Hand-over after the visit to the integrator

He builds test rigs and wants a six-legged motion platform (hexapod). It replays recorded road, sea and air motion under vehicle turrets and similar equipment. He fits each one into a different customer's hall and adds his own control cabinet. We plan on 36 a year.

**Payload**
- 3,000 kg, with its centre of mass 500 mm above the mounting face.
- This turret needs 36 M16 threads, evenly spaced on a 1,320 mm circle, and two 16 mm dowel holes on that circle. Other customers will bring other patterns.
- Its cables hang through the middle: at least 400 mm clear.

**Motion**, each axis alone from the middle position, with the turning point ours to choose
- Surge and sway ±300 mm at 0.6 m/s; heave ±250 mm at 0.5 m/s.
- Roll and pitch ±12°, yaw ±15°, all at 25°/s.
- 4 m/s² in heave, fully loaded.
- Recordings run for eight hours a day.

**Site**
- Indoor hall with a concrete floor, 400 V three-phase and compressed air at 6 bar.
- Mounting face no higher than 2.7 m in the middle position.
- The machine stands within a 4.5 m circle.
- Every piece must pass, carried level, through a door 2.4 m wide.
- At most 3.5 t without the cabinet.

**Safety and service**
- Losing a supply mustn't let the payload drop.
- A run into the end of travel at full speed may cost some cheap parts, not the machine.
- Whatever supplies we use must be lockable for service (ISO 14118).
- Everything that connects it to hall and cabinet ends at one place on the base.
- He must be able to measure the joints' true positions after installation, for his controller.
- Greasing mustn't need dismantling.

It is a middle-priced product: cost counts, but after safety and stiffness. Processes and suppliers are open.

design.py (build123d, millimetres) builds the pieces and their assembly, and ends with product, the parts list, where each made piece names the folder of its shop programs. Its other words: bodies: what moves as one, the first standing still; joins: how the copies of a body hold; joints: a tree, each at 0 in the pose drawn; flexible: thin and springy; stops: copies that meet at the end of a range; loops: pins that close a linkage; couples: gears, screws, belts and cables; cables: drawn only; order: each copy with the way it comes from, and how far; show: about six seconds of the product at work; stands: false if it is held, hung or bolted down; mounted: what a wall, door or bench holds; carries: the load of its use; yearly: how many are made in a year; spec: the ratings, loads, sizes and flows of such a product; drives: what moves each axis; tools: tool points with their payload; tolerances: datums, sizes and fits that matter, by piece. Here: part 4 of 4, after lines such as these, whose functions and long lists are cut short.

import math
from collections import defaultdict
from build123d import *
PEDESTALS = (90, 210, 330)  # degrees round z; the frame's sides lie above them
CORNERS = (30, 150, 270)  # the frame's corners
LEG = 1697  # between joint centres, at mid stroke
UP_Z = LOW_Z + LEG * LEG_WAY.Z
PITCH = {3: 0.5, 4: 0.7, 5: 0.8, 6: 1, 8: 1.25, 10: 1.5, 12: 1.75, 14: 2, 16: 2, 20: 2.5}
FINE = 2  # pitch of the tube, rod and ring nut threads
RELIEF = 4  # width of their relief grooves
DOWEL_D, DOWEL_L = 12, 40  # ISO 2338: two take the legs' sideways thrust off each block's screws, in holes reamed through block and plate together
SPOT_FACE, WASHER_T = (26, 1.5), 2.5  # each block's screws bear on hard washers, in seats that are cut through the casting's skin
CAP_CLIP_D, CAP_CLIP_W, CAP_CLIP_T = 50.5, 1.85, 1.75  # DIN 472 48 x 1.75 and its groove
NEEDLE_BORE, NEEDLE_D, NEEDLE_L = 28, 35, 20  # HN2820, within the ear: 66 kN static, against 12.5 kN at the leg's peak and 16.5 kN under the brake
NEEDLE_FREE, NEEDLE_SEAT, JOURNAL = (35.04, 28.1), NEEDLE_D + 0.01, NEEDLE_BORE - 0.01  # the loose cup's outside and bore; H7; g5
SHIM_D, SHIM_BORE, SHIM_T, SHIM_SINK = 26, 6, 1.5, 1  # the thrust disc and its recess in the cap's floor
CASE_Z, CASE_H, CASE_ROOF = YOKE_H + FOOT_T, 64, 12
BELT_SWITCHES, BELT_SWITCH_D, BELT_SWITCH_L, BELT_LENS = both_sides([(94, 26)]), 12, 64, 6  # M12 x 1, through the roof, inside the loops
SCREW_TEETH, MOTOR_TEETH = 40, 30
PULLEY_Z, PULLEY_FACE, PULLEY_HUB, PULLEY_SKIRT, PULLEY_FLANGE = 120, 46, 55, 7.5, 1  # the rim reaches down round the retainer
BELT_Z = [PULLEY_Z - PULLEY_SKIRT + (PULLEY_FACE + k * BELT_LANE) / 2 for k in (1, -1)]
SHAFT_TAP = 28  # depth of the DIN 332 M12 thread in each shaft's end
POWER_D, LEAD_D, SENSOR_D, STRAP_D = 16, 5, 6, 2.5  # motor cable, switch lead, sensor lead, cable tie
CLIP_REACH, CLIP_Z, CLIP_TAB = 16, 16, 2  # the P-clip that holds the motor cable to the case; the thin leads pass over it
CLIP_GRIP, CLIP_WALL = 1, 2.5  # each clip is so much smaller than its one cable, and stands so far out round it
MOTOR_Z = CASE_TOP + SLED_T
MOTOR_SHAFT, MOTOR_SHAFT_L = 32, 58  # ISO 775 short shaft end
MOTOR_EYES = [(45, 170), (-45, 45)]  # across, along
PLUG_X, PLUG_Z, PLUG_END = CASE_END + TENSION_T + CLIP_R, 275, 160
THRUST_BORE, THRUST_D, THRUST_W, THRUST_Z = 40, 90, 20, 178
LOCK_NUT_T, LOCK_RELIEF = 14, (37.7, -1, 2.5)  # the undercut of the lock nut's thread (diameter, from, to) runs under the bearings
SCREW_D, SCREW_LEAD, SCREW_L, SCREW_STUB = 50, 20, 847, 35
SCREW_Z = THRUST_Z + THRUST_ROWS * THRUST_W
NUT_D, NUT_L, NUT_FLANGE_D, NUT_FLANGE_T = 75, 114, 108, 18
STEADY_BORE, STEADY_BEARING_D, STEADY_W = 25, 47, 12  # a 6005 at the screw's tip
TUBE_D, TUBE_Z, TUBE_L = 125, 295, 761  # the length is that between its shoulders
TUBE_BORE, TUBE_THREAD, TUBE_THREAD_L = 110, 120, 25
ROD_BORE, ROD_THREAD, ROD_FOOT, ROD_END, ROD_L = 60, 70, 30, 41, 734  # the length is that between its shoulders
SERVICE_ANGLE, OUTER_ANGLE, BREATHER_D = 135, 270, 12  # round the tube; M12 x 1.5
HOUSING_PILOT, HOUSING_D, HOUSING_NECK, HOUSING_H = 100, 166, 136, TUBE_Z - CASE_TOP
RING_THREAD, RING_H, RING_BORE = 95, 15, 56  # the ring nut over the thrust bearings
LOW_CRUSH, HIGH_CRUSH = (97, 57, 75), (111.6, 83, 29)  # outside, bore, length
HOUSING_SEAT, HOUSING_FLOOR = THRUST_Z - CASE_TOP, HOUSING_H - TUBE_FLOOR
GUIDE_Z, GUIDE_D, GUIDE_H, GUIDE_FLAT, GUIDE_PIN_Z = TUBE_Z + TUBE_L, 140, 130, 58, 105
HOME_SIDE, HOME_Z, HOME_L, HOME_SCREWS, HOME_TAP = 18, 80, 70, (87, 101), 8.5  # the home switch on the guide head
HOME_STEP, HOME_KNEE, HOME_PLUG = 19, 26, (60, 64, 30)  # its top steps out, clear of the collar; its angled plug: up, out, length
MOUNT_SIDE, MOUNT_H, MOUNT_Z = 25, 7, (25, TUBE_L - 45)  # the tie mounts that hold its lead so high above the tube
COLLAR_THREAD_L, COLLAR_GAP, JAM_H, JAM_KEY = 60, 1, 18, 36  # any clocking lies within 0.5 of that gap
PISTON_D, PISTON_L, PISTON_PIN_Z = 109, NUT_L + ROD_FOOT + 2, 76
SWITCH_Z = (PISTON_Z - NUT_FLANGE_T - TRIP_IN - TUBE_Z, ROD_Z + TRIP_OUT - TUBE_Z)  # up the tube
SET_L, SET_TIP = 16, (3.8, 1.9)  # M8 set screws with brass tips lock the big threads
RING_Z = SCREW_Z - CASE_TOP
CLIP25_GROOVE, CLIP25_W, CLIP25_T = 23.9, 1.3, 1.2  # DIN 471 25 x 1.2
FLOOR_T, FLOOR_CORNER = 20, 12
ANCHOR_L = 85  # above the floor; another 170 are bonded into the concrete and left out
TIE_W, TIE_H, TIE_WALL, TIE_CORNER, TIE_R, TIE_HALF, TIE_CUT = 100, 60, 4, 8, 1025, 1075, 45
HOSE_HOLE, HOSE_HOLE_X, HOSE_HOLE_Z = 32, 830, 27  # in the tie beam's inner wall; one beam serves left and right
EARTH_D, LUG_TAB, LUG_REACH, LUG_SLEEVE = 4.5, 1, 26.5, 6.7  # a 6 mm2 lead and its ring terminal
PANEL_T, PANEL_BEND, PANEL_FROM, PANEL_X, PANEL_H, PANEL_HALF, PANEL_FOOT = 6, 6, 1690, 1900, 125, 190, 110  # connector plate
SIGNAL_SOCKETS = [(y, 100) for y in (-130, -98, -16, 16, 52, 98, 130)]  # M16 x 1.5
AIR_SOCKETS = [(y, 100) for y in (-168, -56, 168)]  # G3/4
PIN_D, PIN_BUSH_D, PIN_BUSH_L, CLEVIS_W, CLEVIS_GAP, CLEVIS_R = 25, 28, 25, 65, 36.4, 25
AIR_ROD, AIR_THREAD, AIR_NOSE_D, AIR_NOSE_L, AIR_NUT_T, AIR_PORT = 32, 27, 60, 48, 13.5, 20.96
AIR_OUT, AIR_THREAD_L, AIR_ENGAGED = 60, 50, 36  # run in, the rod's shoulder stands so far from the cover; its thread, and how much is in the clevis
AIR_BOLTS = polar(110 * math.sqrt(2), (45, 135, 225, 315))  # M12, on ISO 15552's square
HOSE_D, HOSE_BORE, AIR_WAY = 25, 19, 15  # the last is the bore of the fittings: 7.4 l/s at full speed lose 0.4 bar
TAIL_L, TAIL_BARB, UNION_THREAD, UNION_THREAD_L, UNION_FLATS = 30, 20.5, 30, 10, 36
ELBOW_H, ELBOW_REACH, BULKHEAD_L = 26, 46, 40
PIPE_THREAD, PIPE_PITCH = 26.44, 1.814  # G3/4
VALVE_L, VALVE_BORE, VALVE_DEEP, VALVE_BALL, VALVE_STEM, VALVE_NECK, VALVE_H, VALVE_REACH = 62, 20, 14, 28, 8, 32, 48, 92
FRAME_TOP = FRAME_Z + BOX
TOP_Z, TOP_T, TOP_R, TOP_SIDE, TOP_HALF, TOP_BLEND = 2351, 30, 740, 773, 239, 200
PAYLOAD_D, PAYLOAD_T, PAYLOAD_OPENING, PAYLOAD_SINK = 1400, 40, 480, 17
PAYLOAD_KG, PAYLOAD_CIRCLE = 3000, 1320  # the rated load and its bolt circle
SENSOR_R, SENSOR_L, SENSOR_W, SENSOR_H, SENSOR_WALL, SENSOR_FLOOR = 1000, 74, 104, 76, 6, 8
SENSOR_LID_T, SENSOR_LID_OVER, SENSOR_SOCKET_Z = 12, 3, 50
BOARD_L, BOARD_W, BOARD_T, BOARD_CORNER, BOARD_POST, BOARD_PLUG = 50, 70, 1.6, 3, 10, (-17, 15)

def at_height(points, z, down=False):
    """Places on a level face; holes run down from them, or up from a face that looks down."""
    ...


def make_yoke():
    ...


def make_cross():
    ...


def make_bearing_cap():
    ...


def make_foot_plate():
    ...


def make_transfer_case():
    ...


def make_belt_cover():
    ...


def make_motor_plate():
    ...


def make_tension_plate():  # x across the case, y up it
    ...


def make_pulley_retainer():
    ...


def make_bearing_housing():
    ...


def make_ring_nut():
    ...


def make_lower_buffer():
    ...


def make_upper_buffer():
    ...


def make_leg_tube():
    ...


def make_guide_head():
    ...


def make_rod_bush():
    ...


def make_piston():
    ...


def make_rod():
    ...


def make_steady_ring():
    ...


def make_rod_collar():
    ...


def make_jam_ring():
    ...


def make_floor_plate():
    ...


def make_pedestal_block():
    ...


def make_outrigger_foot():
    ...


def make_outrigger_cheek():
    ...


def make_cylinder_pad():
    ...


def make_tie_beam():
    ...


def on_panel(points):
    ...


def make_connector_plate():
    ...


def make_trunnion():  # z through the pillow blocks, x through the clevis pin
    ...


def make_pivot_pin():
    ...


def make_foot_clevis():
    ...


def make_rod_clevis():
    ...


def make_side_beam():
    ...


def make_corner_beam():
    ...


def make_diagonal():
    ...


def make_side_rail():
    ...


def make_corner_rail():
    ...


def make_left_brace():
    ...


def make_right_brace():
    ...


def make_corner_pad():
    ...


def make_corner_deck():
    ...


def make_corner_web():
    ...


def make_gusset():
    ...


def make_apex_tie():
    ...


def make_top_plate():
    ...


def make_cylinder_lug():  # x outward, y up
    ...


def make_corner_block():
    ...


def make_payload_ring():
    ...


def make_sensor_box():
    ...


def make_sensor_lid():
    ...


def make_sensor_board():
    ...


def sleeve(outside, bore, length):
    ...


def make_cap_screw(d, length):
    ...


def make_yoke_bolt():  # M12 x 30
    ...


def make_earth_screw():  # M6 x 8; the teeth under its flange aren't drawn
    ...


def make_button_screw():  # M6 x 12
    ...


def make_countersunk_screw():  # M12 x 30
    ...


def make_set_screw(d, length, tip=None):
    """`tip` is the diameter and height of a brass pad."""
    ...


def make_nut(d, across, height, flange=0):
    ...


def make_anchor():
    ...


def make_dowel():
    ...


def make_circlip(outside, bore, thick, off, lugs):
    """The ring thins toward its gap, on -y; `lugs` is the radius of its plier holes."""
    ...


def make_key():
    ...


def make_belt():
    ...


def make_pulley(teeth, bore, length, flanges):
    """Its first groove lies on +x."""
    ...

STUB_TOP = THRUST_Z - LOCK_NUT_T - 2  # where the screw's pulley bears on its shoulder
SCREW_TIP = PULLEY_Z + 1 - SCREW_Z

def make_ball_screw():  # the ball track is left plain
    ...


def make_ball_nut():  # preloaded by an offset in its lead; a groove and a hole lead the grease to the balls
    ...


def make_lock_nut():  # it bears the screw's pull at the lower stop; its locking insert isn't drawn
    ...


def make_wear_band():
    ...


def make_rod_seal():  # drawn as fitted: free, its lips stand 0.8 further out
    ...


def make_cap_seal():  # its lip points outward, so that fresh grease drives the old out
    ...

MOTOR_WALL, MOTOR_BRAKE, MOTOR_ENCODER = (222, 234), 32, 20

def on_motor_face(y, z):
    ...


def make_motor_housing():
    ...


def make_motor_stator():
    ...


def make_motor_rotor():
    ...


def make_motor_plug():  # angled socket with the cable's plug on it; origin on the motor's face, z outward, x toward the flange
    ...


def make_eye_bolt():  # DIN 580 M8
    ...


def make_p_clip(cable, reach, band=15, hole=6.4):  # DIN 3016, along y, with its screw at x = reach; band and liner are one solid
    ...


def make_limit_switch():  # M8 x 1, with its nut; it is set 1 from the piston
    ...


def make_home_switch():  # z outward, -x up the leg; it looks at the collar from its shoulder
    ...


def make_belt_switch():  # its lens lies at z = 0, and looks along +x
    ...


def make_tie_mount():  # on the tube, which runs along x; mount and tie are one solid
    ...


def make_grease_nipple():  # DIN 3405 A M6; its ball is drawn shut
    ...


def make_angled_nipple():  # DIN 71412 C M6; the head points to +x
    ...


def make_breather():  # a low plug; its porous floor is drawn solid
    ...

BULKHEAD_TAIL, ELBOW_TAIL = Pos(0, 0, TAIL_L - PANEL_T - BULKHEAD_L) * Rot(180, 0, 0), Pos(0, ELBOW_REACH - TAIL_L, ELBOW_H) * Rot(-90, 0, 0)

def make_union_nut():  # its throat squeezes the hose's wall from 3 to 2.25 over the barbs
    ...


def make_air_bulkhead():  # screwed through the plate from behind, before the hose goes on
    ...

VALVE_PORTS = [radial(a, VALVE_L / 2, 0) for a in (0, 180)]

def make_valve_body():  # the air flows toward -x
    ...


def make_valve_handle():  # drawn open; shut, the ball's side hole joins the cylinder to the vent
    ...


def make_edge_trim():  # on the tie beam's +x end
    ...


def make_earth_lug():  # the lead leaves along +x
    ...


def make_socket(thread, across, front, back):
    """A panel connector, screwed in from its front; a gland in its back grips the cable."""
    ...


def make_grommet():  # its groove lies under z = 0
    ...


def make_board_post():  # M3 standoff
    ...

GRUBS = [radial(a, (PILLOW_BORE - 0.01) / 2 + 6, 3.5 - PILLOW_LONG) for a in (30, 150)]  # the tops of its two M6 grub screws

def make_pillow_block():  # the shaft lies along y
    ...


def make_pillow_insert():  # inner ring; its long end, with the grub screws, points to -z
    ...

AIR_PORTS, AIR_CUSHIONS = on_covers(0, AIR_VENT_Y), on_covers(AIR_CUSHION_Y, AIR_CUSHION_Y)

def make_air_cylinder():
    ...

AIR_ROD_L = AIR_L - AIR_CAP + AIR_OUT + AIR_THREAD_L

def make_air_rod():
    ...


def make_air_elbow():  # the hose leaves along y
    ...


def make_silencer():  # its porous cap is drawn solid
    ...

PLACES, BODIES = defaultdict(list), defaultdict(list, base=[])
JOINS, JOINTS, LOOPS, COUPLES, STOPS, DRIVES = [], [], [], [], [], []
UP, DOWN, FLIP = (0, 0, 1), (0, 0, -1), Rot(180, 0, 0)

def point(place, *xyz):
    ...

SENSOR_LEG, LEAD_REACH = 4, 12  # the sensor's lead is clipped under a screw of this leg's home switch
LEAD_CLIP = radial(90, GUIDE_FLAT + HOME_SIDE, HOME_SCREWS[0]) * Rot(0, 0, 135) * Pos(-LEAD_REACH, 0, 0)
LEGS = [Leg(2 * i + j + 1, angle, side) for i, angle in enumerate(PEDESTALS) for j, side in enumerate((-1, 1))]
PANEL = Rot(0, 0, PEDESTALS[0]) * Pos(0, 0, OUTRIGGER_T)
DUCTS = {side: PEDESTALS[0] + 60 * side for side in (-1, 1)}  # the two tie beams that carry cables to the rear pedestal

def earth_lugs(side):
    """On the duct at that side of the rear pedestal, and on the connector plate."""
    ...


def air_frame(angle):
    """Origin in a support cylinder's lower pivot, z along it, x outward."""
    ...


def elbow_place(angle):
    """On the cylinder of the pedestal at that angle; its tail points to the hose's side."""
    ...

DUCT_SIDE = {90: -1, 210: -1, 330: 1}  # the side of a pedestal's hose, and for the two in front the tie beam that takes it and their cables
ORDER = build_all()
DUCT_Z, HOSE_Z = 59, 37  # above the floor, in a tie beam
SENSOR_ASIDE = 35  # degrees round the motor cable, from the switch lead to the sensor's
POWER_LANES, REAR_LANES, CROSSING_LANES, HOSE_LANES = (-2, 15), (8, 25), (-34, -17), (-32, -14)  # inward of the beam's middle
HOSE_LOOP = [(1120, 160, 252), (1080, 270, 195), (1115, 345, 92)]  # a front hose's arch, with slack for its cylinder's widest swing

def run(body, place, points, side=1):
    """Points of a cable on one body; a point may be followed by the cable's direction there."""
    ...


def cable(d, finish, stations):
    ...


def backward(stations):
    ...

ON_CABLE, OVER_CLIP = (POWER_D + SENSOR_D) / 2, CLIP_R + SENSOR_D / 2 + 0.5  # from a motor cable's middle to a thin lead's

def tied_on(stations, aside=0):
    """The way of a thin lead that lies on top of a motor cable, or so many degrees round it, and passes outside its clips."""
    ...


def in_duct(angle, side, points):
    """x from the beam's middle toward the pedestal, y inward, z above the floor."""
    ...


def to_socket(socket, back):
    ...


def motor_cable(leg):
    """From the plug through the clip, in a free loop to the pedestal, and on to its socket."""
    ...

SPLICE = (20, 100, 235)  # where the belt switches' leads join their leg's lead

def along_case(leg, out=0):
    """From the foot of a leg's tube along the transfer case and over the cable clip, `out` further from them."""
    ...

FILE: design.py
def wire_leg(leg, signal):
    on_leg = lambda *points: run(f"leg {leg.n}", leg.frame, points, -leg.side)
    lead = lambda stations: cable(LEAD_D, "black rubber", stations)
    motor, (up, out, long) = motor_cable(leg), HOME_PLUG
    switch, (low, high) = TUBE_D / 2 + 16, (TUBE_Z + z for z in SWITCH_Z)
    foot, head = ((0, TUBE_D / 2 + MOUNT_H, TUBE_Z + z, DOWN) for z in MOUNT_Z)
    belts = [(x, -leg.side * y, z - BELT_LENS + BELT_SWITCH_L) for (x, y), z in zip(BELT_SWITCHES, BELT_Z)]
    return [cable(POWER_D, "#f0641e rubber", motor),
            lead(on_leg((0, GUIDE_FLAT + out, GUIDE_Z + HOME_Z + up - long, DOWN), (0, switch, high + 5, DOWN))),
            lead(on_leg((0, switch, high - 5, DOWN), head, (0, TUBE_D / 2 + 3, high - 150, DOWN), (0, TUBE_D / 2 + 3, low + 120, DOWN), (0, switch, low + 5, DOWN))),
            lead(on_leg((0, switch, low - 5, DOWN), foot) + along_case(leg) + tied_on(motor[2:-1]) + to_socket(signal, 15)),
            *[cable(3, "black rubber", on_leg((x, y, z, UP), (x - 15, y + 40, 262 - y / 4), (*SPLICE, (0, 0.4, -1)))) for x, y, z in belts]]


def wire_sensor(leg, signal):
    """It hangs in a long loop from the sensor box to the guide head of a front leg, and follows that leg's cables."""
    top = run("platform", Rot(0, 0, CORNERS[2]), [(SENSOR_R - SENSOR_L / 2 - 14, 0, FRAME_TOP + SENSOR_SOCKET_Z, (-1, 0, 0)), (845, -5, 1800), (830, -7, 1535),
                                                  (840, 46, 1345)])
    loop = run(f"leg {leg.n}", Location(), [(79, -860, 1030), (54, -880, 810), (-72, -900, 715), (-192, -920, 775), (-273, -930, 915)])
    clip = run(f"leg {leg.n}", leg.frame * leg.inward * Pos(0, 0, GUIDE_Z) * LEAD_CLIP, [(0, 0, SENSOR_D / 2 + CLIP_WALL, (0, -1, 0))])
    down = run(f"leg {leg.n}", leg.frame, [(22, 66, GUIDE_Z - 90, DOWN), (22, 66, TUBE_Z + 60, DOWN)], -leg.side)
    rest = along_case(leg, 6) + tied_on(motor_cable(leg)[2:-1], SENSOR_ASIDE) + to_socket(signal, 15)
    return cable(SENSOR_D, "#c8c8c0 rubber", top + loop + clip + down + rest)


def wire_board():
    """From the back of the sensor box's socket to the plug on the board."""
    x, y = BOARD_PLUG
    points = [(15 - SENSOR_L / 2, 0, SENSOR_SOCKET_Z, (1, 0, 0)), (x + 10, y / 2, SENSOR_SOCKET_Z - 8), (x, y, SENSOR_FLOOR + BOARD_POST + BOARD_T, DOWN)]
    return cable(2.5, "black plastic", run("platform", Rot(0, 0, CORNERS[2]) * Pos(SENSOR_R, 0, FRAME_TOP), points))


def hose(n, angle, bulkhead):
    """From the elbow to its bulkhead: round the rear pedestal, or through a grommet into the tie beam and along it under the cables."""
    side, (outer, lane), x, z = DUCT_SIDE[angle], HOSE_LANES, HOSE_HOLE_X, FLOOR_T + HOSE_HOLE_Z
    path = run(f"barrel {n}", air_frame(angle) * elbow_place(angle) * ELBOW_TAIL, [(0, 0, TAIL_L, UP)])
    if angle == PEDESTALS[0]:
        path += run("base", Rot(0, 0, angle), [(1165, 190, 185), (1235, 290, 105), (1350, 300, 90), (1600, 265, 102), (1750, 105, 122)], side)
    else:
        path += run("base", Rot(0, 0, angle), HOSE_LOOP, side)
        path += in_duct(angle, side, [(x, TIE_W / 2 - 3, z, (-0.1, -1, -0.1)), (x - 29, -10, HOSE_Z + 1, (-1, -0.9, -0.1)),
                                      (x - 88, outer, HOSE_Z, (-1, 0, 0))])
        path += in_duct(PEDESTALS[0], -side, [(940, lane, HOSE_Z, (1, 0, 0)), (1045, lane, 51), (1112, lane, DUCT_Z, (1, 0, 0.05))])
        path += run("base", Rot(0, 0, PEDESTALS[0]), [(1546, 324, 63), (1625, 314, 72), (1710, 268, 95), (1775, 195, 120)], -side)
    return cable(HOSE_D, "black rubber", path + to_socket(bulkhead, PANEL_T + BULKHEAD_L))


def earth_lead(side):
    """From a duct to the connector plate, outside the anchors."""
    first, last = (run("base", lug, [(LUG_REACH, 0, LUG_SLEEVE / 2, (1, 0, 0))]) for lug in earth_lugs(side))
    between = run("base", Rot(0, 0, PEDESTALS[0]), [(1480, 402, 26), (1570, 385, 24), (1680, 320, 22), (1775, 215, 32)], side)
    return cable(EARTH_D, "#9ab828 plastic", first + between + backward(last))


def cable_tie(body, place, lead):
    """A nylon tie, 4.8 x 200, round a motor cable along z and the thin leads so far out on its +x. It is drawn as a cord"""
    reach = (POWER_D + STRAP_D) / 2
    ring = [(-reach, 0, 0, (0, -1, 0)), (0, -reach, 0, (1, 0, 0)), (lead + (SENSOR_D + STRAP_D) / 2, 0, 0, (0, 1, 0)), (0, reach, 0, (-1, 0, 0))]
    return cable(STRAP_D, "black plastic", run(body, place, ring + ring[:1]))


def cable_ties(leg):
    """One on each side of the case's clip, and two on the free loop."""
    loop = motor_cable(leg)[2:4]
    return [*[cable_tie(f"leg {leg.n}", leg.frame * Pos(PLUG_X, 0, CASE_Z + CLIP_Z + z), OVER_CLIP) for z in (-22, 18)],
            *[cable_tie("base", Plane(at, x_dir=lead - at, z_dir=to).location, ON_CABLE)
              for (_, at, to), (_, lead, _) in zip(loop, tied_on(loop, SENSOR_ASIDE / 2 * (leg.n == SENSOR_LEG)))]]


CABLES = [*[c for leg, k in zip(LEGS, (2, 3, 4, 6, 0, 1)) for c in wire_leg(leg, SIGNAL_SOCKETS[k])],
          wire_sensor(LEGS[SENSOR_LEG - 1], SIGNAL_SOCKETS[5]), wire_board(), *[earth_lead(side) for side in DUCTS],
          *[hose(n + 1, angle, AIR_SOCKETS[k]) for n, (angle, k) in enumerate(zip(PEDESTALS, (1, 2, 0)))], *[tie for leg in LEGS for tie in cable_ties(leg)]]


def pose(surge=0, sway=0, heave=0, roll=0, pitch=0, yaw=0, seconds=0.8):
    """The six strokes that give the frame this pose, about the middle of its joints."""
    shift = Pos(surge, sway, UP_Z + heave) * Rot(roll, pitch, yaw) * Pos(0, 0, -UP_Z)
    return {"move": {f"leg {leg.n}.slide": round(((shift * leg.head).position - leg.frame.position).length - LEG, 1) for leg in LEGS}, "seconds": seconds}


def copies(piece, shape):
    return [place * shape for place in PLACES[piece]]


if __name__ == "__main__":
    assembly = Compound(children=[
        *copies("Floor plate", make_floor_plate()),  # Floor plate
        *copies("Pedestal block", make_pedestal_block()),  # Pedestal block
        *copies("Outrigger foot", make_outrigger_foot()),  # Outrigger foot
        *copies("Outrigger cheek", make_outrigger_cheek()),  # Outrigger cheek
        *copies("Cylinder pad", make_cylinder_pad()),  # Cylinder pad
        *copies("Tie beam", make_tie_beam()),  # Tie beam
        *copies("Connector plate", make_connector_plate()),  # Connector plate
        *copies("Yoke", make_yoke()),  # Yoke
        *copies("Cross", make_cross()),  # Cross
        *copies("Bearing cap", make_bearing_cap()),  # Bearing cap
        *copies("Foot plate", make_foot_plate()),  # Foot plate
        *copies("Transfer case", make_transfer_case()),  # Transfer case
        *copies("Belt cover", make_belt_cover()),  # Belt cover
        *copies("Motor plate", make_motor_plate()),  # Motor plate
        *copies("Tension plate", make_tension_plate()),  # Tension plate
        *copies("Pulley retainer", make_pulley_retainer()),  # Pulley retainer
        *copies("Bearing housing", make_bearing_housing()),  # Bearing housing
        *copies("Ring nut", make_ring_nut()),  # Ring nut
        *copies("Lower buffer", make_lower_buffer()),  # Lower buffer
        *copies("Upper buffer", make_upper_buffer()),  # Upper buffer
        *copies("Leg tube", make_leg_tube()),  # Leg tube
        *copies("Guide head", make_guide_head()),  # Guide head
        *copies("Rod bush", make_rod_bush()),  # Rod bush
        *copies("Piston", make_piston()),  # Piston
        *copies("Rod", make_rod()),  # Rod
        *copies("Steady ring", make_steady_ring()),  # Steady ring
        *copies("Rod collar", make_rod_collar()),  # Rod collar
        *copies("Jam ring", make_jam_ring()),  # Jam ring
        *copies("Trunnion", make_trunnion()),  # Trunnion
        *copies("Pivot pin", make_pivot_pin()),  # Pivot pin
        *copies("Foot clevis", make_foot_clevis()),  # Foot clevis
        *copies("Rod clevis", make_rod_clevis()),  # Rod clevis
        *copies("Side beam", make_side_beam()),  # Side beam
        *copies("Corner beam", make_corner_beam()),  # Corner beam
        *copies("Corner pad", make_corner_pad()),  # Corner pad
        *copies("Corner web", make_corner_web()),  # Corner web
        *copies("Corner deck", make_corner_deck()),  # Corner deck
        *copies("Cylinder lug", make_cylinder_lug()),  # Cylinder lug
        *copies("Diagonal", make_diagonal()),  # Diagonal
        *copies("Gusset", make_gusset()),  # Gusset
        *copies("Apex tie", make_apex_tie()),  # Apex tie
        *copies("Side rail", make_side_rail()),  # Side rail
        *copies("Corner rail", make_corner_rail()),  # Corner rail
        *copies("Left brace", make_left_brace()),  # Left brace
        *copies("Right brace", make_right_brace()),  # Right brace
        *copies("Top plate", make_top_plate()),  # Top plate
        *copies("Corner block", make_corner_block()),  # Corner block
        *copies("Payload ring", make_payload_ring()),  # Payload ring
        *copies("Sensor box", make_sensor_box()),  # Sensor box
        *copies("Sensor lid", make_sensor_lid()),  # Sensor lid
        *copies("Sensor board", make_sensor_board()),  # Sensor board
        *copies("Needle bearing", sleeve(*NEEDLE_FREE, NEEDLE_L)),  # Needle bearing
        *copies("Thrust shim", sleeve(SHIM_D, SHIM_BORE, SHIM_T)),  # Thrust shim
        *copies("Cap seal", make_cap_seal()),  # Cap seal
        *copies("Cap circlip", make_circlip(CAP_CLIP_D, 43.3, CAP_CLIP_T, -0.9, 21.5)),  # Cap circlip

        *copies("Shaft circlip", make_circlip(28.7, CLIP25_GROOVE, CLIP25_T, 0.6, 14.3)),  # Shaft circlip
        *copies("Thrust outer ring", sleeve(THRUST_D, 68.2, THRUST_W)),  # Thrust outer ring
        *copies("Thrust inner ring", sleeve(68, THRUST_BORE, THRUST_W)),  # Thrust inner ring
        *copies("Steady outer ring", sleeve(STEADY_BEARING_D, 32.1, STEADY_W)),  # Steady outer ring
        *copies("Steady inner ring", sleeve(32, STEADY_BORE, STEADY_W)),  # Steady inner ring
        *copies("Ball screw", make_ball_screw()),  # Ball screw
        *copies("Ball nut", make_ball_nut()),  # Ball nut
        *copies("Lock nut", make_lock_nut()),  # Lock nut
        *copies("Lower crush ring", sleeve(*LOW_CRUSH)),  # Lower crush ring
        *copies("Upper crush ring", sleeve(*HIGH_CRUSH)),  # Upper crush ring
        *copies("Wear band", make_wear_band()),  # Wear band
        *copies("Rod seal", make_rod_seal()),  # Rod seal
        *copies("Motor housing", make_motor_housing()),  # Motor housing
        *copies("Motor stator", make_motor_stator()),  # Motor stator
        *copies("Motor rotor", make_motor_rotor()),  # Motor rotor
        *copies("Motor brake", sleeve(140, 40.4, MOTOR_BRAKE)),  # Motor brake
        *copies("Motor encoder", sleeve(58, 12.1, MOTOR_ENCODER)),  # Motor encoder
        *copies("Motor plug", make_motor_plug()),  # Motor plug
        *copies("Eye bolt", make_eye_bolt()),  # Eye bolt
        *copies("Screw pulley", make_pulley(SCREW_TEETH, SCREW_STUB, STUB_TOP - PULLEY_Z, flanges=False)),  # Screw pulley
        *copies("Motor pulley", make_pulley(MOTOR_TEETH, MOTOR_SHAFT, MOTOR_Z - PULLEY_Z, flanges=True)),  # Motor pulley
        *copies("Belt", make_belt()),  # Belt
        *copies("Key", make_key()),  # Key
        *copies("Cable clip", make_p_clip(POWER_D, CLIP_REACH)),  # Cable clip
        *copies("Tie mount", make_tie_mount()),  # Tie mount
        *copies("Lead clip", make_p_clip(SENSOR_D, LEAD_REACH, band=12, hole=5.3)),  # Lead clip
        *copies("Edge trim", make_edge_trim()),  # Edge trim
        *copies("Earth lug", make_earth_lug()),  # Earth lug
        *copies("Earth screw", make_earth_screw()),  # Earth screw
        *copies("Breather", make_breather()),  # Breather
        *copies("Limit switch", make_limit_switch()),  # Limit switch
        *copies("Home switch", make_home_switch()),  # Home switch
        *copies("Belt switch", make_belt_switch()),  # Belt switch
        *copies("Switch nut", make_nut(BELT_SWITCH_D, 17, 4)),  # Switch nut
        *copies("Grease nipple", make_grease_nipple()),  # Grease nipple
        *copies("Angled nipple", make_angled_nipple()),  # Angled nipple
        *copies("Pillow block", make_pillow_block()),  # Pillow block
        *copies("Pillow insert", make_pillow_insert()),  # Pillow insert
        *copies("Pivot bush", sleeve(PIN_BUSH_D, PIN_D, PIN_BUSH_L)),  # Pivot bush
        *copies("Air cylinder", make_air_cylinder()),  # Air cylinder
        *copies("Air piston", make_air_rod()),  # Air piston
        *copies("Rod nut", make_nut(AIR_THREAD, 41, AIR_NUT_T)),  # Rod nut
        *copies("Air elbow", make_air_elbow()),  # Air elbow
        *copies("Silencer", make_silencer()),  # Silencer
        *copies("Power socket", make_socket(25, 30, 26, 36)),  # Power socket
        *copies("Signal socket", make_socket(16, 19, 14, 15)),  # Signal socket
        *copies("Air bulkhead", make_air_bulkhead()),  # Air bulkhead
        *copies("Union nut", make_union_nut()),  # Union nut
        *copies("Valve body", make_valve_body()),  # Valve body
        *copies("Valve handle", make_valve_handle()),  # Valve handle
        *copies("Grommet", make_grommet()),  # Grommet
        *copies("Board post", make_board_post()),  # Board post
        *copies("Anchor", make_anchor()),  # Anchor
        *copies("Dowel", make_dowel()),  # Dowel
        *copies("Washer M20", sleeve(37, 21, 3)),  # Washer M20
        *copies("Washer M14", sleeve(28, 15, 2.5)),  # Washer M14
        *copies("Washer M12", sleeve(24, 13, 2.5)),  # Washer M12
        *copies("Hard washer", sleeve(24, 13, WASHER_T)),  # Hard washer
        *copies("Washer M8", sleeve(16, 8.4, 1.6)),  # Washer M8
        *copies("Nut M20", make_nut(20, 30, 18)),  # Nut M20
        *copies("Nut M16", make_nut(16, 24, 14.8)),  # Nut M16
        *copies("Nut M8", make_nut(8, 13, 6.8)),  # Nut M8
        *copies("Flange nut M12", make_nut(12, 18, 12, flange=26)),  # Flange nut M12
        *copies("Yoke bolt", make_yoke_bolt()),  # Yoke bolt
        *copies("Cover screw", make_button_screw()),  # Cover screw
        *copies("Retainer screw", make_countersunk_screw()),  # Retainer screw
        *copies("Set screw M6x6", make_set_screw(6, 6)),  # Set screw M6x6
        *copies("Set screw M8x10", make_set_screw(8, 10, SET_TIP)),  # Set screw M8x10
        *copies("Set screw M8x16", make_set_screw(8, SET_L, SET_TIP)),  # Set screw M8x16
        *copies("Screw M3x6", make_cap_screw(3, 6)),  # Screw M3x6
        *copies("Screw M4x16", make_cap_screw(4, 16)),  # Screw M4x16
        *copies("Screw M4x25", make_cap_screw(4, 25)),  # Screw M4x25
        *copies("Screw M6x8", make_cap_screw(6, 8)),  # Screw M6x8
        *copies("Screw M6x20", make_cap_screw(6, 20)),  # Screw M6x20
        *copies("Screw M8x20", make_cap_screw(8, 20)),  # Screw M8x20
        *copies("Screw M10x30", make_cap_screw(10, 30)),  # Screw M10x30
        *copies("Screw M10x40", make_cap_screw(10, 40)),  # Screw M10x40
        *copies("Screw M10x70", make_cap_screw(10, 70)),  # Screw M10x70
        *copies("Screw M12x20", make_cap_screw(12, 20)),  # Screw M12x20
        *copies("Screw M12x30", make_cap_screw(12, 30)),  # Screw M12x30
        *copies("Screw M12x40", make_cap_screw(12, 40)),  # Screw M12x40
        *copies("Screw M12x55", make_cap_screw(12, 55)),  # Screw M12x55
        *copies("Screw M14x35", make_cap_screw(14, 35)),  # Screw M14x35
        *copies("Screw M14x40", make_cap_screw(14, 40)),  # Screw M14x40
        *copies("Screw M16x70", make_cap_screw(16, 70)),  # Screw M16x70
    ])

YELLOW, ORANGE, BLACK = "#f2b200 paint", "#e2480f paint", "black paint"
S355, C45, CRMO, ALUMINIUM = "structural steel S355", "steel C45", "alloy steel 42CrMo4", "aluminium 6061-T6"
MOTOR = "servo motor 400 V 9 kW, 45 N m rated, 110 N m peak, 2000 rpm, flange 215, shaft 32, with 24 V 80 N m brake, multi-turn absolute encoder and M23 hybrid plug"
BALL_SCREW = "ball screw and preloaded nut 50 x 20, 847 long, ends and nut flange machined to drawing, 90 kN"
THRUST = "sealed angular contact thrust ball bearing 40 x 90 x 20, 60 degrees, 59 kN, matched for sets"
PILLOW = "pillow block bearing, P206 housing with UC206 insert, 30 bore, 19.5 kN"
AIR = "tie-rod air cylinder 125 x 900 with short die-cast covers, 998 long, rod 32 with M27 x 2, G1/2, low-friction seals, 7363 N at 6 bar"
CRUSH = "aluminium honeycomb crush ring {:g} x {:g} x {:g}, {} MPa over 65% of its length, pre-crushed, with face skins"
VALVE = "venting ball valve G3/4, female, lockable lever, DN 20, 14 bar"


def thread(d, start, end, male=False, pitch=FINE):
    return {"male": male, "d": d, "pitch": pitch, "from": [0, 0, start], "to": [0, 0, end]}


def thread_at(place, d, depth, pitch=None):
    return {"male": False, "d": d, "pitch": pitch or PITCH[d], "from": point(place), "to": point(place, 0, 0, -depth)}


def union_thread(tail):
    return {**thread_at(tail * FLIP, UNION_THREAD, UNION_THREAD_L, 1.5), "male": True}


def made(folder, material, finish, *threads):
    return {"folder": folder, "material": material, "finish": finish, **({"threads": list(threads)} if threads else {})}


def bought(name, material, finish, grams, *threads):
    return {"bought": name, "material": material, "finish": finish, "grams": grams, **({"threads": list(threads)} if threads else {})}


product = {
    "name": "Six-axis motion test platform",
    "yearly": 36,
    "pieces": {
        "Floor plate": made("floor_plate", S355, ORANGE),
        "Pedestal block": made("pedestal_block", "ductile iron", ORANGE),
        "Outrigger foot": made("outrigger_foot", S355, ORANGE),
        "Outrigger cheek": made("outrigger_cheek", S355, ORANGE),
        "Cylinder pad": made("cylinder_pad", S355, ORANGE),
        "Tie beam": made("tie_beam", S355, BLACK),
        "Connector plate": made("connector_plate", "mild steel S235", BLACK, *[thread_at(p, PIPE_THREAD, PANEL_T, PIPE_PITCH) for p in on_panel(AIR_SOCKETS)]),
        "Yoke": made("yoke", CRMO, "blackened steel"),
        "Cross": made("cross", "case-hardening steel 16MnCr5", "blackened steel"),
        "Bearing cap": made("bearing_cap", CRMO, "bright steel"),
        "Foot plate": made("foot_plate", C45, BLACK),
        "Transfer case": made("transfer_case", ALUMINIUM, BLACK),
        "Belt cover": made("belt_cover", "mild steel S235", BLACK),
        "Motor plate": made("motor_plate", S355, BLACK),
        "Tension plate": made("tension_plate", S355, BLACK),
        "Pulley retainer": made("pulley_retainer", C45, "blackened steel"),
        "Bearing housing": made("bearing_housing", C45, BLACK, thread(RING_THREAD, RING_Z + 2, HOUSING_FLOOR),
                                thread(TUBE_THREAD, HOUSING_H - TUBE_THREAD_L, HOUSING_H)),
        "Ring nut": made("ring_nut", C45, "blackened steel", thread(RING_THREAD, 2.5, RING_H, male=True)),
        "Lower buffer": made("lower_buffer", "TPU", "red plastic"),  # both polyurethane spring stock, 92 Shore A
        "Upper buffer": made("upper_buffer", "TPU", "red plastic"),
        "Leg tube": made("leg_tube", S355, ORANGE, thread(TUBE_THREAD, -TUBE_THREAD_L, -RELIEF, male=True),
                         thread(TUBE_THREAD, TUBE_L + RELIEF, TUBE_L + TUBE_THREAD_L, male=True)),
        "Guide head": made("guide_head", C45, BLACK, thread(TUBE_THREAD, 0, TUBE_THREAD_L)),
        "Rod bush": made("rod_bush", "phosphor bronze", "bronze"),
        "Piston": made("piston", C45, "bright steel", thread(ROD_THREAD, NUT_L + 1, PISTON_L)),
        "Rod": made("rod", "hardened shaft steel", "chrome", thread(ROD_THREAD, -ROD_FOOT, -RELIEF, male=True),
                    thread(ROD_THREAD, ROD_L + RELIEF, ROD_L + ROD_END, male=True)),
        "Steady ring": made("steady_ring", "acetal (POM)", "white plastic"),
        "Rod collar": made("rod_collar", C45, BLACK, thread(ROD_THREAD, 0, COLLAR_THREAD_L)),
        "Trunnion": made("trunnion", CRMO, "blackened steel"),
        "Pivot pin": made("pivot_pin", CRMO, "bright steel"),
        "Foot clevis": made("foot_clevis", ALUMINIUM, BLACK),
        "Rod clevis": made("rod_clevis", C45, "zinc steel"),
        "Side beam": made("side_beam", S355, YELLOW),
        "Corner beam": made("corner_beam", S355, YELLOW),
        "Corner pad": made("corner_pad", S355, YELLOW),
        "Corner web": made("corner_web", S355, YELLOW),
        "Corner deck": made("corner_deck", S355, YELLOW),
        "Cylinder lug": made("cylinder_lug", S355, YELLOW),
        "Diagonal": made("diagonal", S355, YELLOW),
        "Gusset": made("gusset", S355, YELLOW),
        "Apex tie": made("apex_tie", S355, YELLOW),
        "Side rail": made("side_rail", S355, YELLOW),
        "Corner rail": made("corner_rail", S355, YELLOW),
        "Left brace": made("left_brace", S355, YELLOW),
        "Right brace": made("right_brace", S355, YELLOW),
        "Top plate": made("top_plate", S355, YELLOW),
        "Corner block": made("corner_block", "ductile iron", ORANGE),
        "Payload ring": made("payload_ring", ALUMINIUM, "aluminium"),
        "Sensor box": made("sensor_box", ALUMINIUM, "aluminium"),
        "Sensor lid": made("sensor_lid", ALUMINIUM, "aluminium"),
        "Sensor board": made("sensor_board", "FR4", "green plastic"),
        "Jam ring": made("jam_ring", C45, "blackened steel", thread(ROD_THREAD, 0, JAM_H, male=True)),
        "Needle bearing": bought("full complement drawn cup needle bearing HN2820, 28 x 35 x 20", "bearing steel 100Cr6", "bright steel", 44),
        "Thrust shim": bought("thrust disc 26 x 6 x 1.5, bronze, with grease grooves, graded 1.40 to 1.60 in steps of 0.02", "phosphor bronze", "bronze", 6.5),
        "Cap seal": bought("lip seal for needle bearings 28 x 35 x 4", "rubber NBR", "black rubber", 2),
        "Cap circlip": {**bought("internal circlip DIN 472, bore 48", "spring steel", "bright steel", 6.7), "flexible": True},
        "Shaft circlip": {**bought("external circlip DIN 471, shaft 25", "spring steel", "blackened spring steel", 1.8), "flexible": True},
        "Thrust outer ring": bought(THRUST, "bearing steel 100Cr6", "ground steel", 400),
        "Thrust inner ring": bought(THRUST, "bearing steel 100Cr6", "ground steel", 280),
        "Steady outer ring": {"bought": "BEARING 6005"},
        "Steady inner ring": {"bought": "BEARING 6005"},
        "Ball screw": bought(BALL_SCREW, "bearing steel", "bright steel", 13600, thread(THRUST_BORE, STUB_TOP - SCREW_Z, THRUST_Z + LOCK_RELIEF[1] - SCREW_Z, True, 1.5),
                             thread(12, SCREW_TIP, SCREW_TIP + SHAFT_TAP, pitch=1.75)),
        "Ball nut": bought(BALL_SCREW, "bearing steel", "grey steel", 3000),
        "Lock nut": bought("precision bearing lock nut M40 x 1.5, 58 x 14, self-locking, 100 kN", "steel", "blackened steel", 140,
                           thread(THRUST_BORE, 0, LOCK_NUT_T, pitch=1.5)),
        "Lower crush ring": bought(CRUSH.format(*LOW_CRUSH, 18), "aluminium honeycomb", "aluminium", 136),
        "Upper crush ring": bought(CRUSH.format(*HIGH_CRUSH, 20), "aluminium honeycomb", "aluminium", 55),
        "Wear band": {**bought("split piston wear band, bore 110, 25 x 1.5", "acetal (POM)", "#e6dca0 plastic", 18), "flexible": True},
        "Rod seal": bought("rod seal and wiper 80 x 95 x 10", "rubber NBR", "black rubber", 21),
        "Motor housing": bought(MOTOR, "aluminium", BLACK, 11000, *[thread_at(on_motor_face(*eye), 8, 15) for eye in MOTOR_EYES]),
        "Motor stator": bought(MOTOR, "electrical steel and copper", "copper", 15000),
        "Motor rotor": bought(MOTOR, "steel", "bright steel", 9000, thread(12, -MOTOR_SHAFT_L, SHAFT_TAP - MOTOR_SHAFT_L, pitch=1.75)),
        "Motor brake": bought(MOTOR, "steel", "zinc steel", 3000),
        "Motor encoder": bought(MOTOR, "aluminium", "aluminium", 150),
        "Motor plug": bought(MOTOR, "zinc", "nickel", 250),
        "Eye bolt": bought("eye bolt DIN580 M8, 140 kg, steel C15E, zinc-plated", "forged steel C15E", "zinc steel", 47, thread(8, -13, 0, True, 1.25)),
        "Screw pulley": bought("timing pulley 8M, 40 teeth, 46 wide, recessed, bore 35, keyway", "steel C45", "blackened steel", 2350),
        "Motor pulley": bought("timing pulley 8M, 30 teeth, flanged for two 21 mm belts, recessed, bore 32, keyway", "steel C45", "blackened steel", 1400),
        "Belt": {**bought("timing belt 8M, 21 wide, endless, 720 long, 90 teeth, carbon cords, 3 kN, matched in pairs", "rubber", "black rubber", 73), "flexible": True},
        "Key": bought("parallel key DIN6885 A 10 x 8 x 32, steel C45", "steel C45", "bright steel", 19),
        "Cable clip": bought("DIN 3016 cable clamp with rubber profile, 15 x 15, hole 6.4", "zinc steel", "zinc steel", 13),
        "Tie mount": bought("self-adhesive cable tie mount 25 x 25, with its tie", "PA6", "black plastic", 2.5),
        "Lead clip": bought("DIN 3016 cable clamp with rubber profile, 5 x 12, hole 5.3", "zinc steel", "zinc steel", 5),
        "Edge trim": bought("clip-on edge protection strip with a steel core, for a 4 wall, 240 long", "rubber EPDM", "black rubber", 16),
        "Earth lug": bought("insulated cable lug for 6 mm2, hole 6.4", "copper", "tin-plated steel", 3),
        "Earth screw": bought("earthing screw M6 x 8, button head with a serrated flange", "steel", "zinc steel", 4, thread(6, -8, 0, True, 1)),
        "Breather": bought("sintered breather plug M12 x 1.5, low head, hexagon socket", "brass", "brass", 6, thread(BREATHER_D, -6.5, 0, True, 1.5)),
        "Limit switch": bought("inductive limit switch M8 x 1, 24 V, normally closed, 3 mm range", "brass", "black plastic", 12, thread(8, -7, 0, True, 1)),
        "Home switch": bought("laser distance switch, class 1, 24 V, 30 to 700 mm on 6% black, teach-in, with angled M8 plug", "zinc", "nickel", 85),
        "Belt switch": bought("photoelectric switch M12 x 1, side beam with background suppression, 24 V, 5 to 25 mm on black, 2.5 kHz", "brass", "nickel", 28,
                              thread(BELT_SWITCH_D, -BELT_LENS, BELT_SWITCH_L - BELT_LENS - 4, True, 1)),
        "Switch nut": bought("sensor lock nut M12 x 1, 17 across flats, 4 thick", "brass", "nickel", 4.5, thread(BELT_SWITCH_D, 0, 4, pitch=1)),
        "Grease nipple": bought("flush grease nipple M6 x 1, DIN 3405 A", "steel", "zinc steel", 2, thread(6, -6.5, 0, True, 1)),
        "Angled nipple": bought("right-angle cone grease nipple, M6 x 1", "steel", "zinc steel", 8.3, thread(6, -5.5, 0, True, 1)),
        "Pillow block": bought(PILLOW, "cast iron", "#1c2438 paint", 1160),
        "Pillow insert": bought(PILLOW, "bearing steel 100Cr6", "blackened steel", 140, *[thread_at(p, 6, 6) for p in GRUBS]),
        "Pivot bush": bought("wrapped composite bush 25 x 28 x 25", "mild steel strip with sintered bronze and PTFE lining", "tin-plated steel", 23),
        "Air cylinder": bought(AIR, "aluminium", "anodised aluminium", 12500, *[thread_at(p, 12, 22) for p in at_height(AIR_BOLTS, 0, down=True)],
                               *[thread_at(p, AIR_PORT, 14, PIPE_PITCH) for p in AIR_PORTS]),
        "Air piston": bought(AIR, "chromed steel C45", "chrome", 8500, thread(AIR_THREAD, AIR_ROD_L - AIR_THREAD_L, AIR_ROD_L, male=True)),
        "Rod nut": bought("piston rod lock nut M27 x 2", "steel", "zinc steel", 95, thread(AIR_THREAD, 0, AIR_NUT_T)),
        "Air elbow": bought("swivel elbow G1/2 with a barbed tail for 25 x 19 hose and a union nut, 16 bar", "brass", "nickel", 170,
                            thread(AIR_PORT, -9, 0, True, PIPE_PITCH), union_thread(ELBOW_TAIL)),
        "Silencer": bought("sintered exhaust silencer G1/2", "brass", "brass", 35, thread(AIR_PORT, -9, 0, True, PIPE_PITCH)),
        "Power socket": bought("hybrid motor panel connector M23, 630 V, 30 A, keyed, M25 x 1.5", "zinc", "nickel", 110, thread(25, -10, 0, True, 1.5)),
        "Signal socket": bought("M12 panel connector, 8 pins, keyed, screw-in M16 x 1.5, 30 V, 2 A", "brass, nickel plated", "nickel", 21,
                                thread(16, -10, 0, True, 1.5)),
        "Air bulkhead": bought("bulkhead fitting G3/4 with a barbed tail for 25 x 19 hose and a union nut, 16 bar", "brass", "nickel", 175,
                               thread(PIPE_THREAD, -PANEL_T, VALVE_DEEP - 1, True, PIPE_PITCH), union_thread(BULKHEAD_TAIL)),
        "Union nut": bought("union nut M30 x 1.5 that clamps a 25 x 19 hose", "brass", "nickel", 100, thread(UNION_THREAD, 0, UNION_THREAD_L + 3, pitch=1.5)),
        "Valve body": bought(VALVE, "brass", "nickel", 260, *[thread_at(p, PIPE_THREAD, VALVE_DEEP, PIPE_PITCH) for p in VALVE_PORTS]),
        "Valve handle": bought(VALVE, "steel", "red plastic", 90),
        "Grommet": bought("rubber grommet for a 32 hole in a 4 wall, bore 27", "rubber EPDM", "black rubber", 4),
        "Board post": bought("hexagon standoff M3 x 10, male and female", "brass", "nickel", 2, thread(3, -6, 0, True, 0.5), thread(3, 3, BOARD_POST, pitch=0.5)),
        "Anchor": {"bought": f"ROD M20x{ANCHOR_L}", "finish": "zinc steel"},
        "Dowel": {"bought": f"ISO2338 {DOWEL_D}x{DOWEL_L}"},
        "Washer M20": {"bought": "ISO7089 M20", "finish": "zinc steel"},
        "Washer M14": {"bought": "ISO7089 M14", "finish": "blackened steel"},
        "Washer M12": {"bought": "ISO7089 M12", "finish": "zinc steel"},
        "Hard washer": bought("hardened plain washer M12, 24 x 13 x 2.5, 300 HV", "steel", "blackened steel", 6.3),
        "Washer M8": bought("serrated contact washer M8, 16 x 8.4 x 1.6", "spring steel", "zinc steel", 1.8),
        "Nut M20": {"bought": "ISO4032 M20", "finish": "zinc steel"},
        "Nut M16": {"bought": "ISO4032 M16", "finish": "zinc steel"},
        "Nut M8": {"bought": "ISO4032 M8", "finish": "zinc steel"},
        "Flange nut M12": bought("serrated flange nut M12, class 8, zinc plated, DIN 6923", "steel, class 8", "zinc steel", 22, thread(12, 0, 12, pitch=1.75)),
        "Yoke bolt": {"bought": "ISO4017 M12x30", "finish": "blackened steel"},
        "Cover screw": {"bought": "ISO7380 M6x12", "finish": "blackened steel"},
        "Retainer screw": {"bought": "ISO10642 M12x30", "finish": "blackened steel"},
        "Set screw M6x6": {"bought": "ISO4026 M6x6", "finish": "blackened steel"},
        "Set screw M8x10": bought("brass-tipped socket set screw M8 x 10", "steel", "zinc steel", 2.6, thread(8, SET_TIP[1] - 10, 0, True, 1.25)),
        "Set screw M8x16": bought("brass-tipped socket set screw M8 x 16", "steel", "blackened steel", 4.6, thread(8, SET_TIP[1] - SET_L, 0, True, 1.25)),
        **{name: {"bought": "ISO4762 " + name.split()[1], "finish": "blackened steel"} for name in PLACES if name.startswith("Screw M")},
    },
    "bodies": dict(BODIES),
    "joins": JOINS,
    "joints": JOINTS,
    "loops": LOOPS,
    "couples": COUPLES,
    "stops": STOPS,
    "drives": DRIVES,
    "tools": [{"on": "Payload ring-1", "at": [0, 0, TOP_Z + TOP_T + PAYLOAD_T], "payload_kg": PAYLOAD_KG}],
    # Supply: the cabinet is left out, and every line ends on the connector plate.
    #   400 V three-phase, through a main switch and 125 A fuses, feeds a 565 V DC link and six 20 A servo drives, which limit their peak to 30 A (25 kN).
    #   24 V, 20 A, fused for each line, feeds six brakes (1.6 A each, on the drives' brake outputs), 30 switches (30 mA each) and the sensor board.
    #   Earth: each motor and its leg by the hybrid cable's earth core; the base by a 16 mm2 lead to the connector plate's stud, and each cable duct by a
    #     6 mm2 lead from that plate. Every seat in this path is masked from the paint. The frame carries only 24 V.
    #   A two-channel stop button at the desk, the gate of the fence round the machine or a failed belt slows the legs and then cuts torque and the brakes' supply.
    #   Each motor, with its brake and encoder: its own drive, through one orange hybrid cable (4 x 4 mm2, brake pair, encoder pair) and a 30 A M23 socket.
    #   Each leg's home switch, two limit switches and two belt switches: five inputs of that drive, through one black eight-core lead and an M12 socket.
    #     Each switch's own short lead is spliced into it
    #   The sensor board (60 mA at most): the controller's RS-485 port and 24 V, through the grey four-core lead and an M12 socket.
    #   Air at 6 bar, from a 200 l receiver with a regulator, an 8 bar relief valve and a hose-burst valve on each line: each cylinder's lower chamber,
    #     through a 25 x 19 hose and a ball valve on the connector plate, which vents the cylinder when it is shut, and takes a padlock (ISO 14118).
    #   The upper chamber breathes through a silencer. The legs hold the full load without air.
    "cables": CABLES,
    "order": ORDER,
    "tolerances": {"together": [["Floor plate", "Pedestal block"], ["Corner pad", "Corner block"]]},
    "show": [pose(heave=230), pose(heave=-230, seconds=1), pose(roll=12), pose(pitch=12), pose(yaw=18), pose(surge=250), pose(sway=250), pose()],
    "stands": False,  # it is anchored to the floor
    "mounted": [f"{piece}-{n + 1}" for piece in ("Floor plate", "Anchor") for n in range(len(PLACES[piece]))],
    "carries": [{"on": ["Payload ring-1"], "newtons": round(9.81 * PAYLOAD_KG)}],
    "spec": {"grams": 2900000,
             "volts": 400, "mates": [["Payload ring-1", f"PCD {PAYLOAD_CIRCLE}"]], "loads": [{"in": "Air cylinder-1", "bar": 8}],
             "flows": [{"of": "air", "bar": 6, "in": point(PANEL, PANEL_X + VALVE_L - 2, y, z), "out": point(PANEL, PANEL_X - PANEL_T - BULKHEAD_L + 3, y, z),
                        "open": {f"valve {n}": 0}, "shut": {f"valve {n}": 90}, "bore": AIR_WAY - 1}  # from each valve's mouth to its hose
                       for n, (y, z) in enumerate(AIR_SOCKETS, 1)]},
}
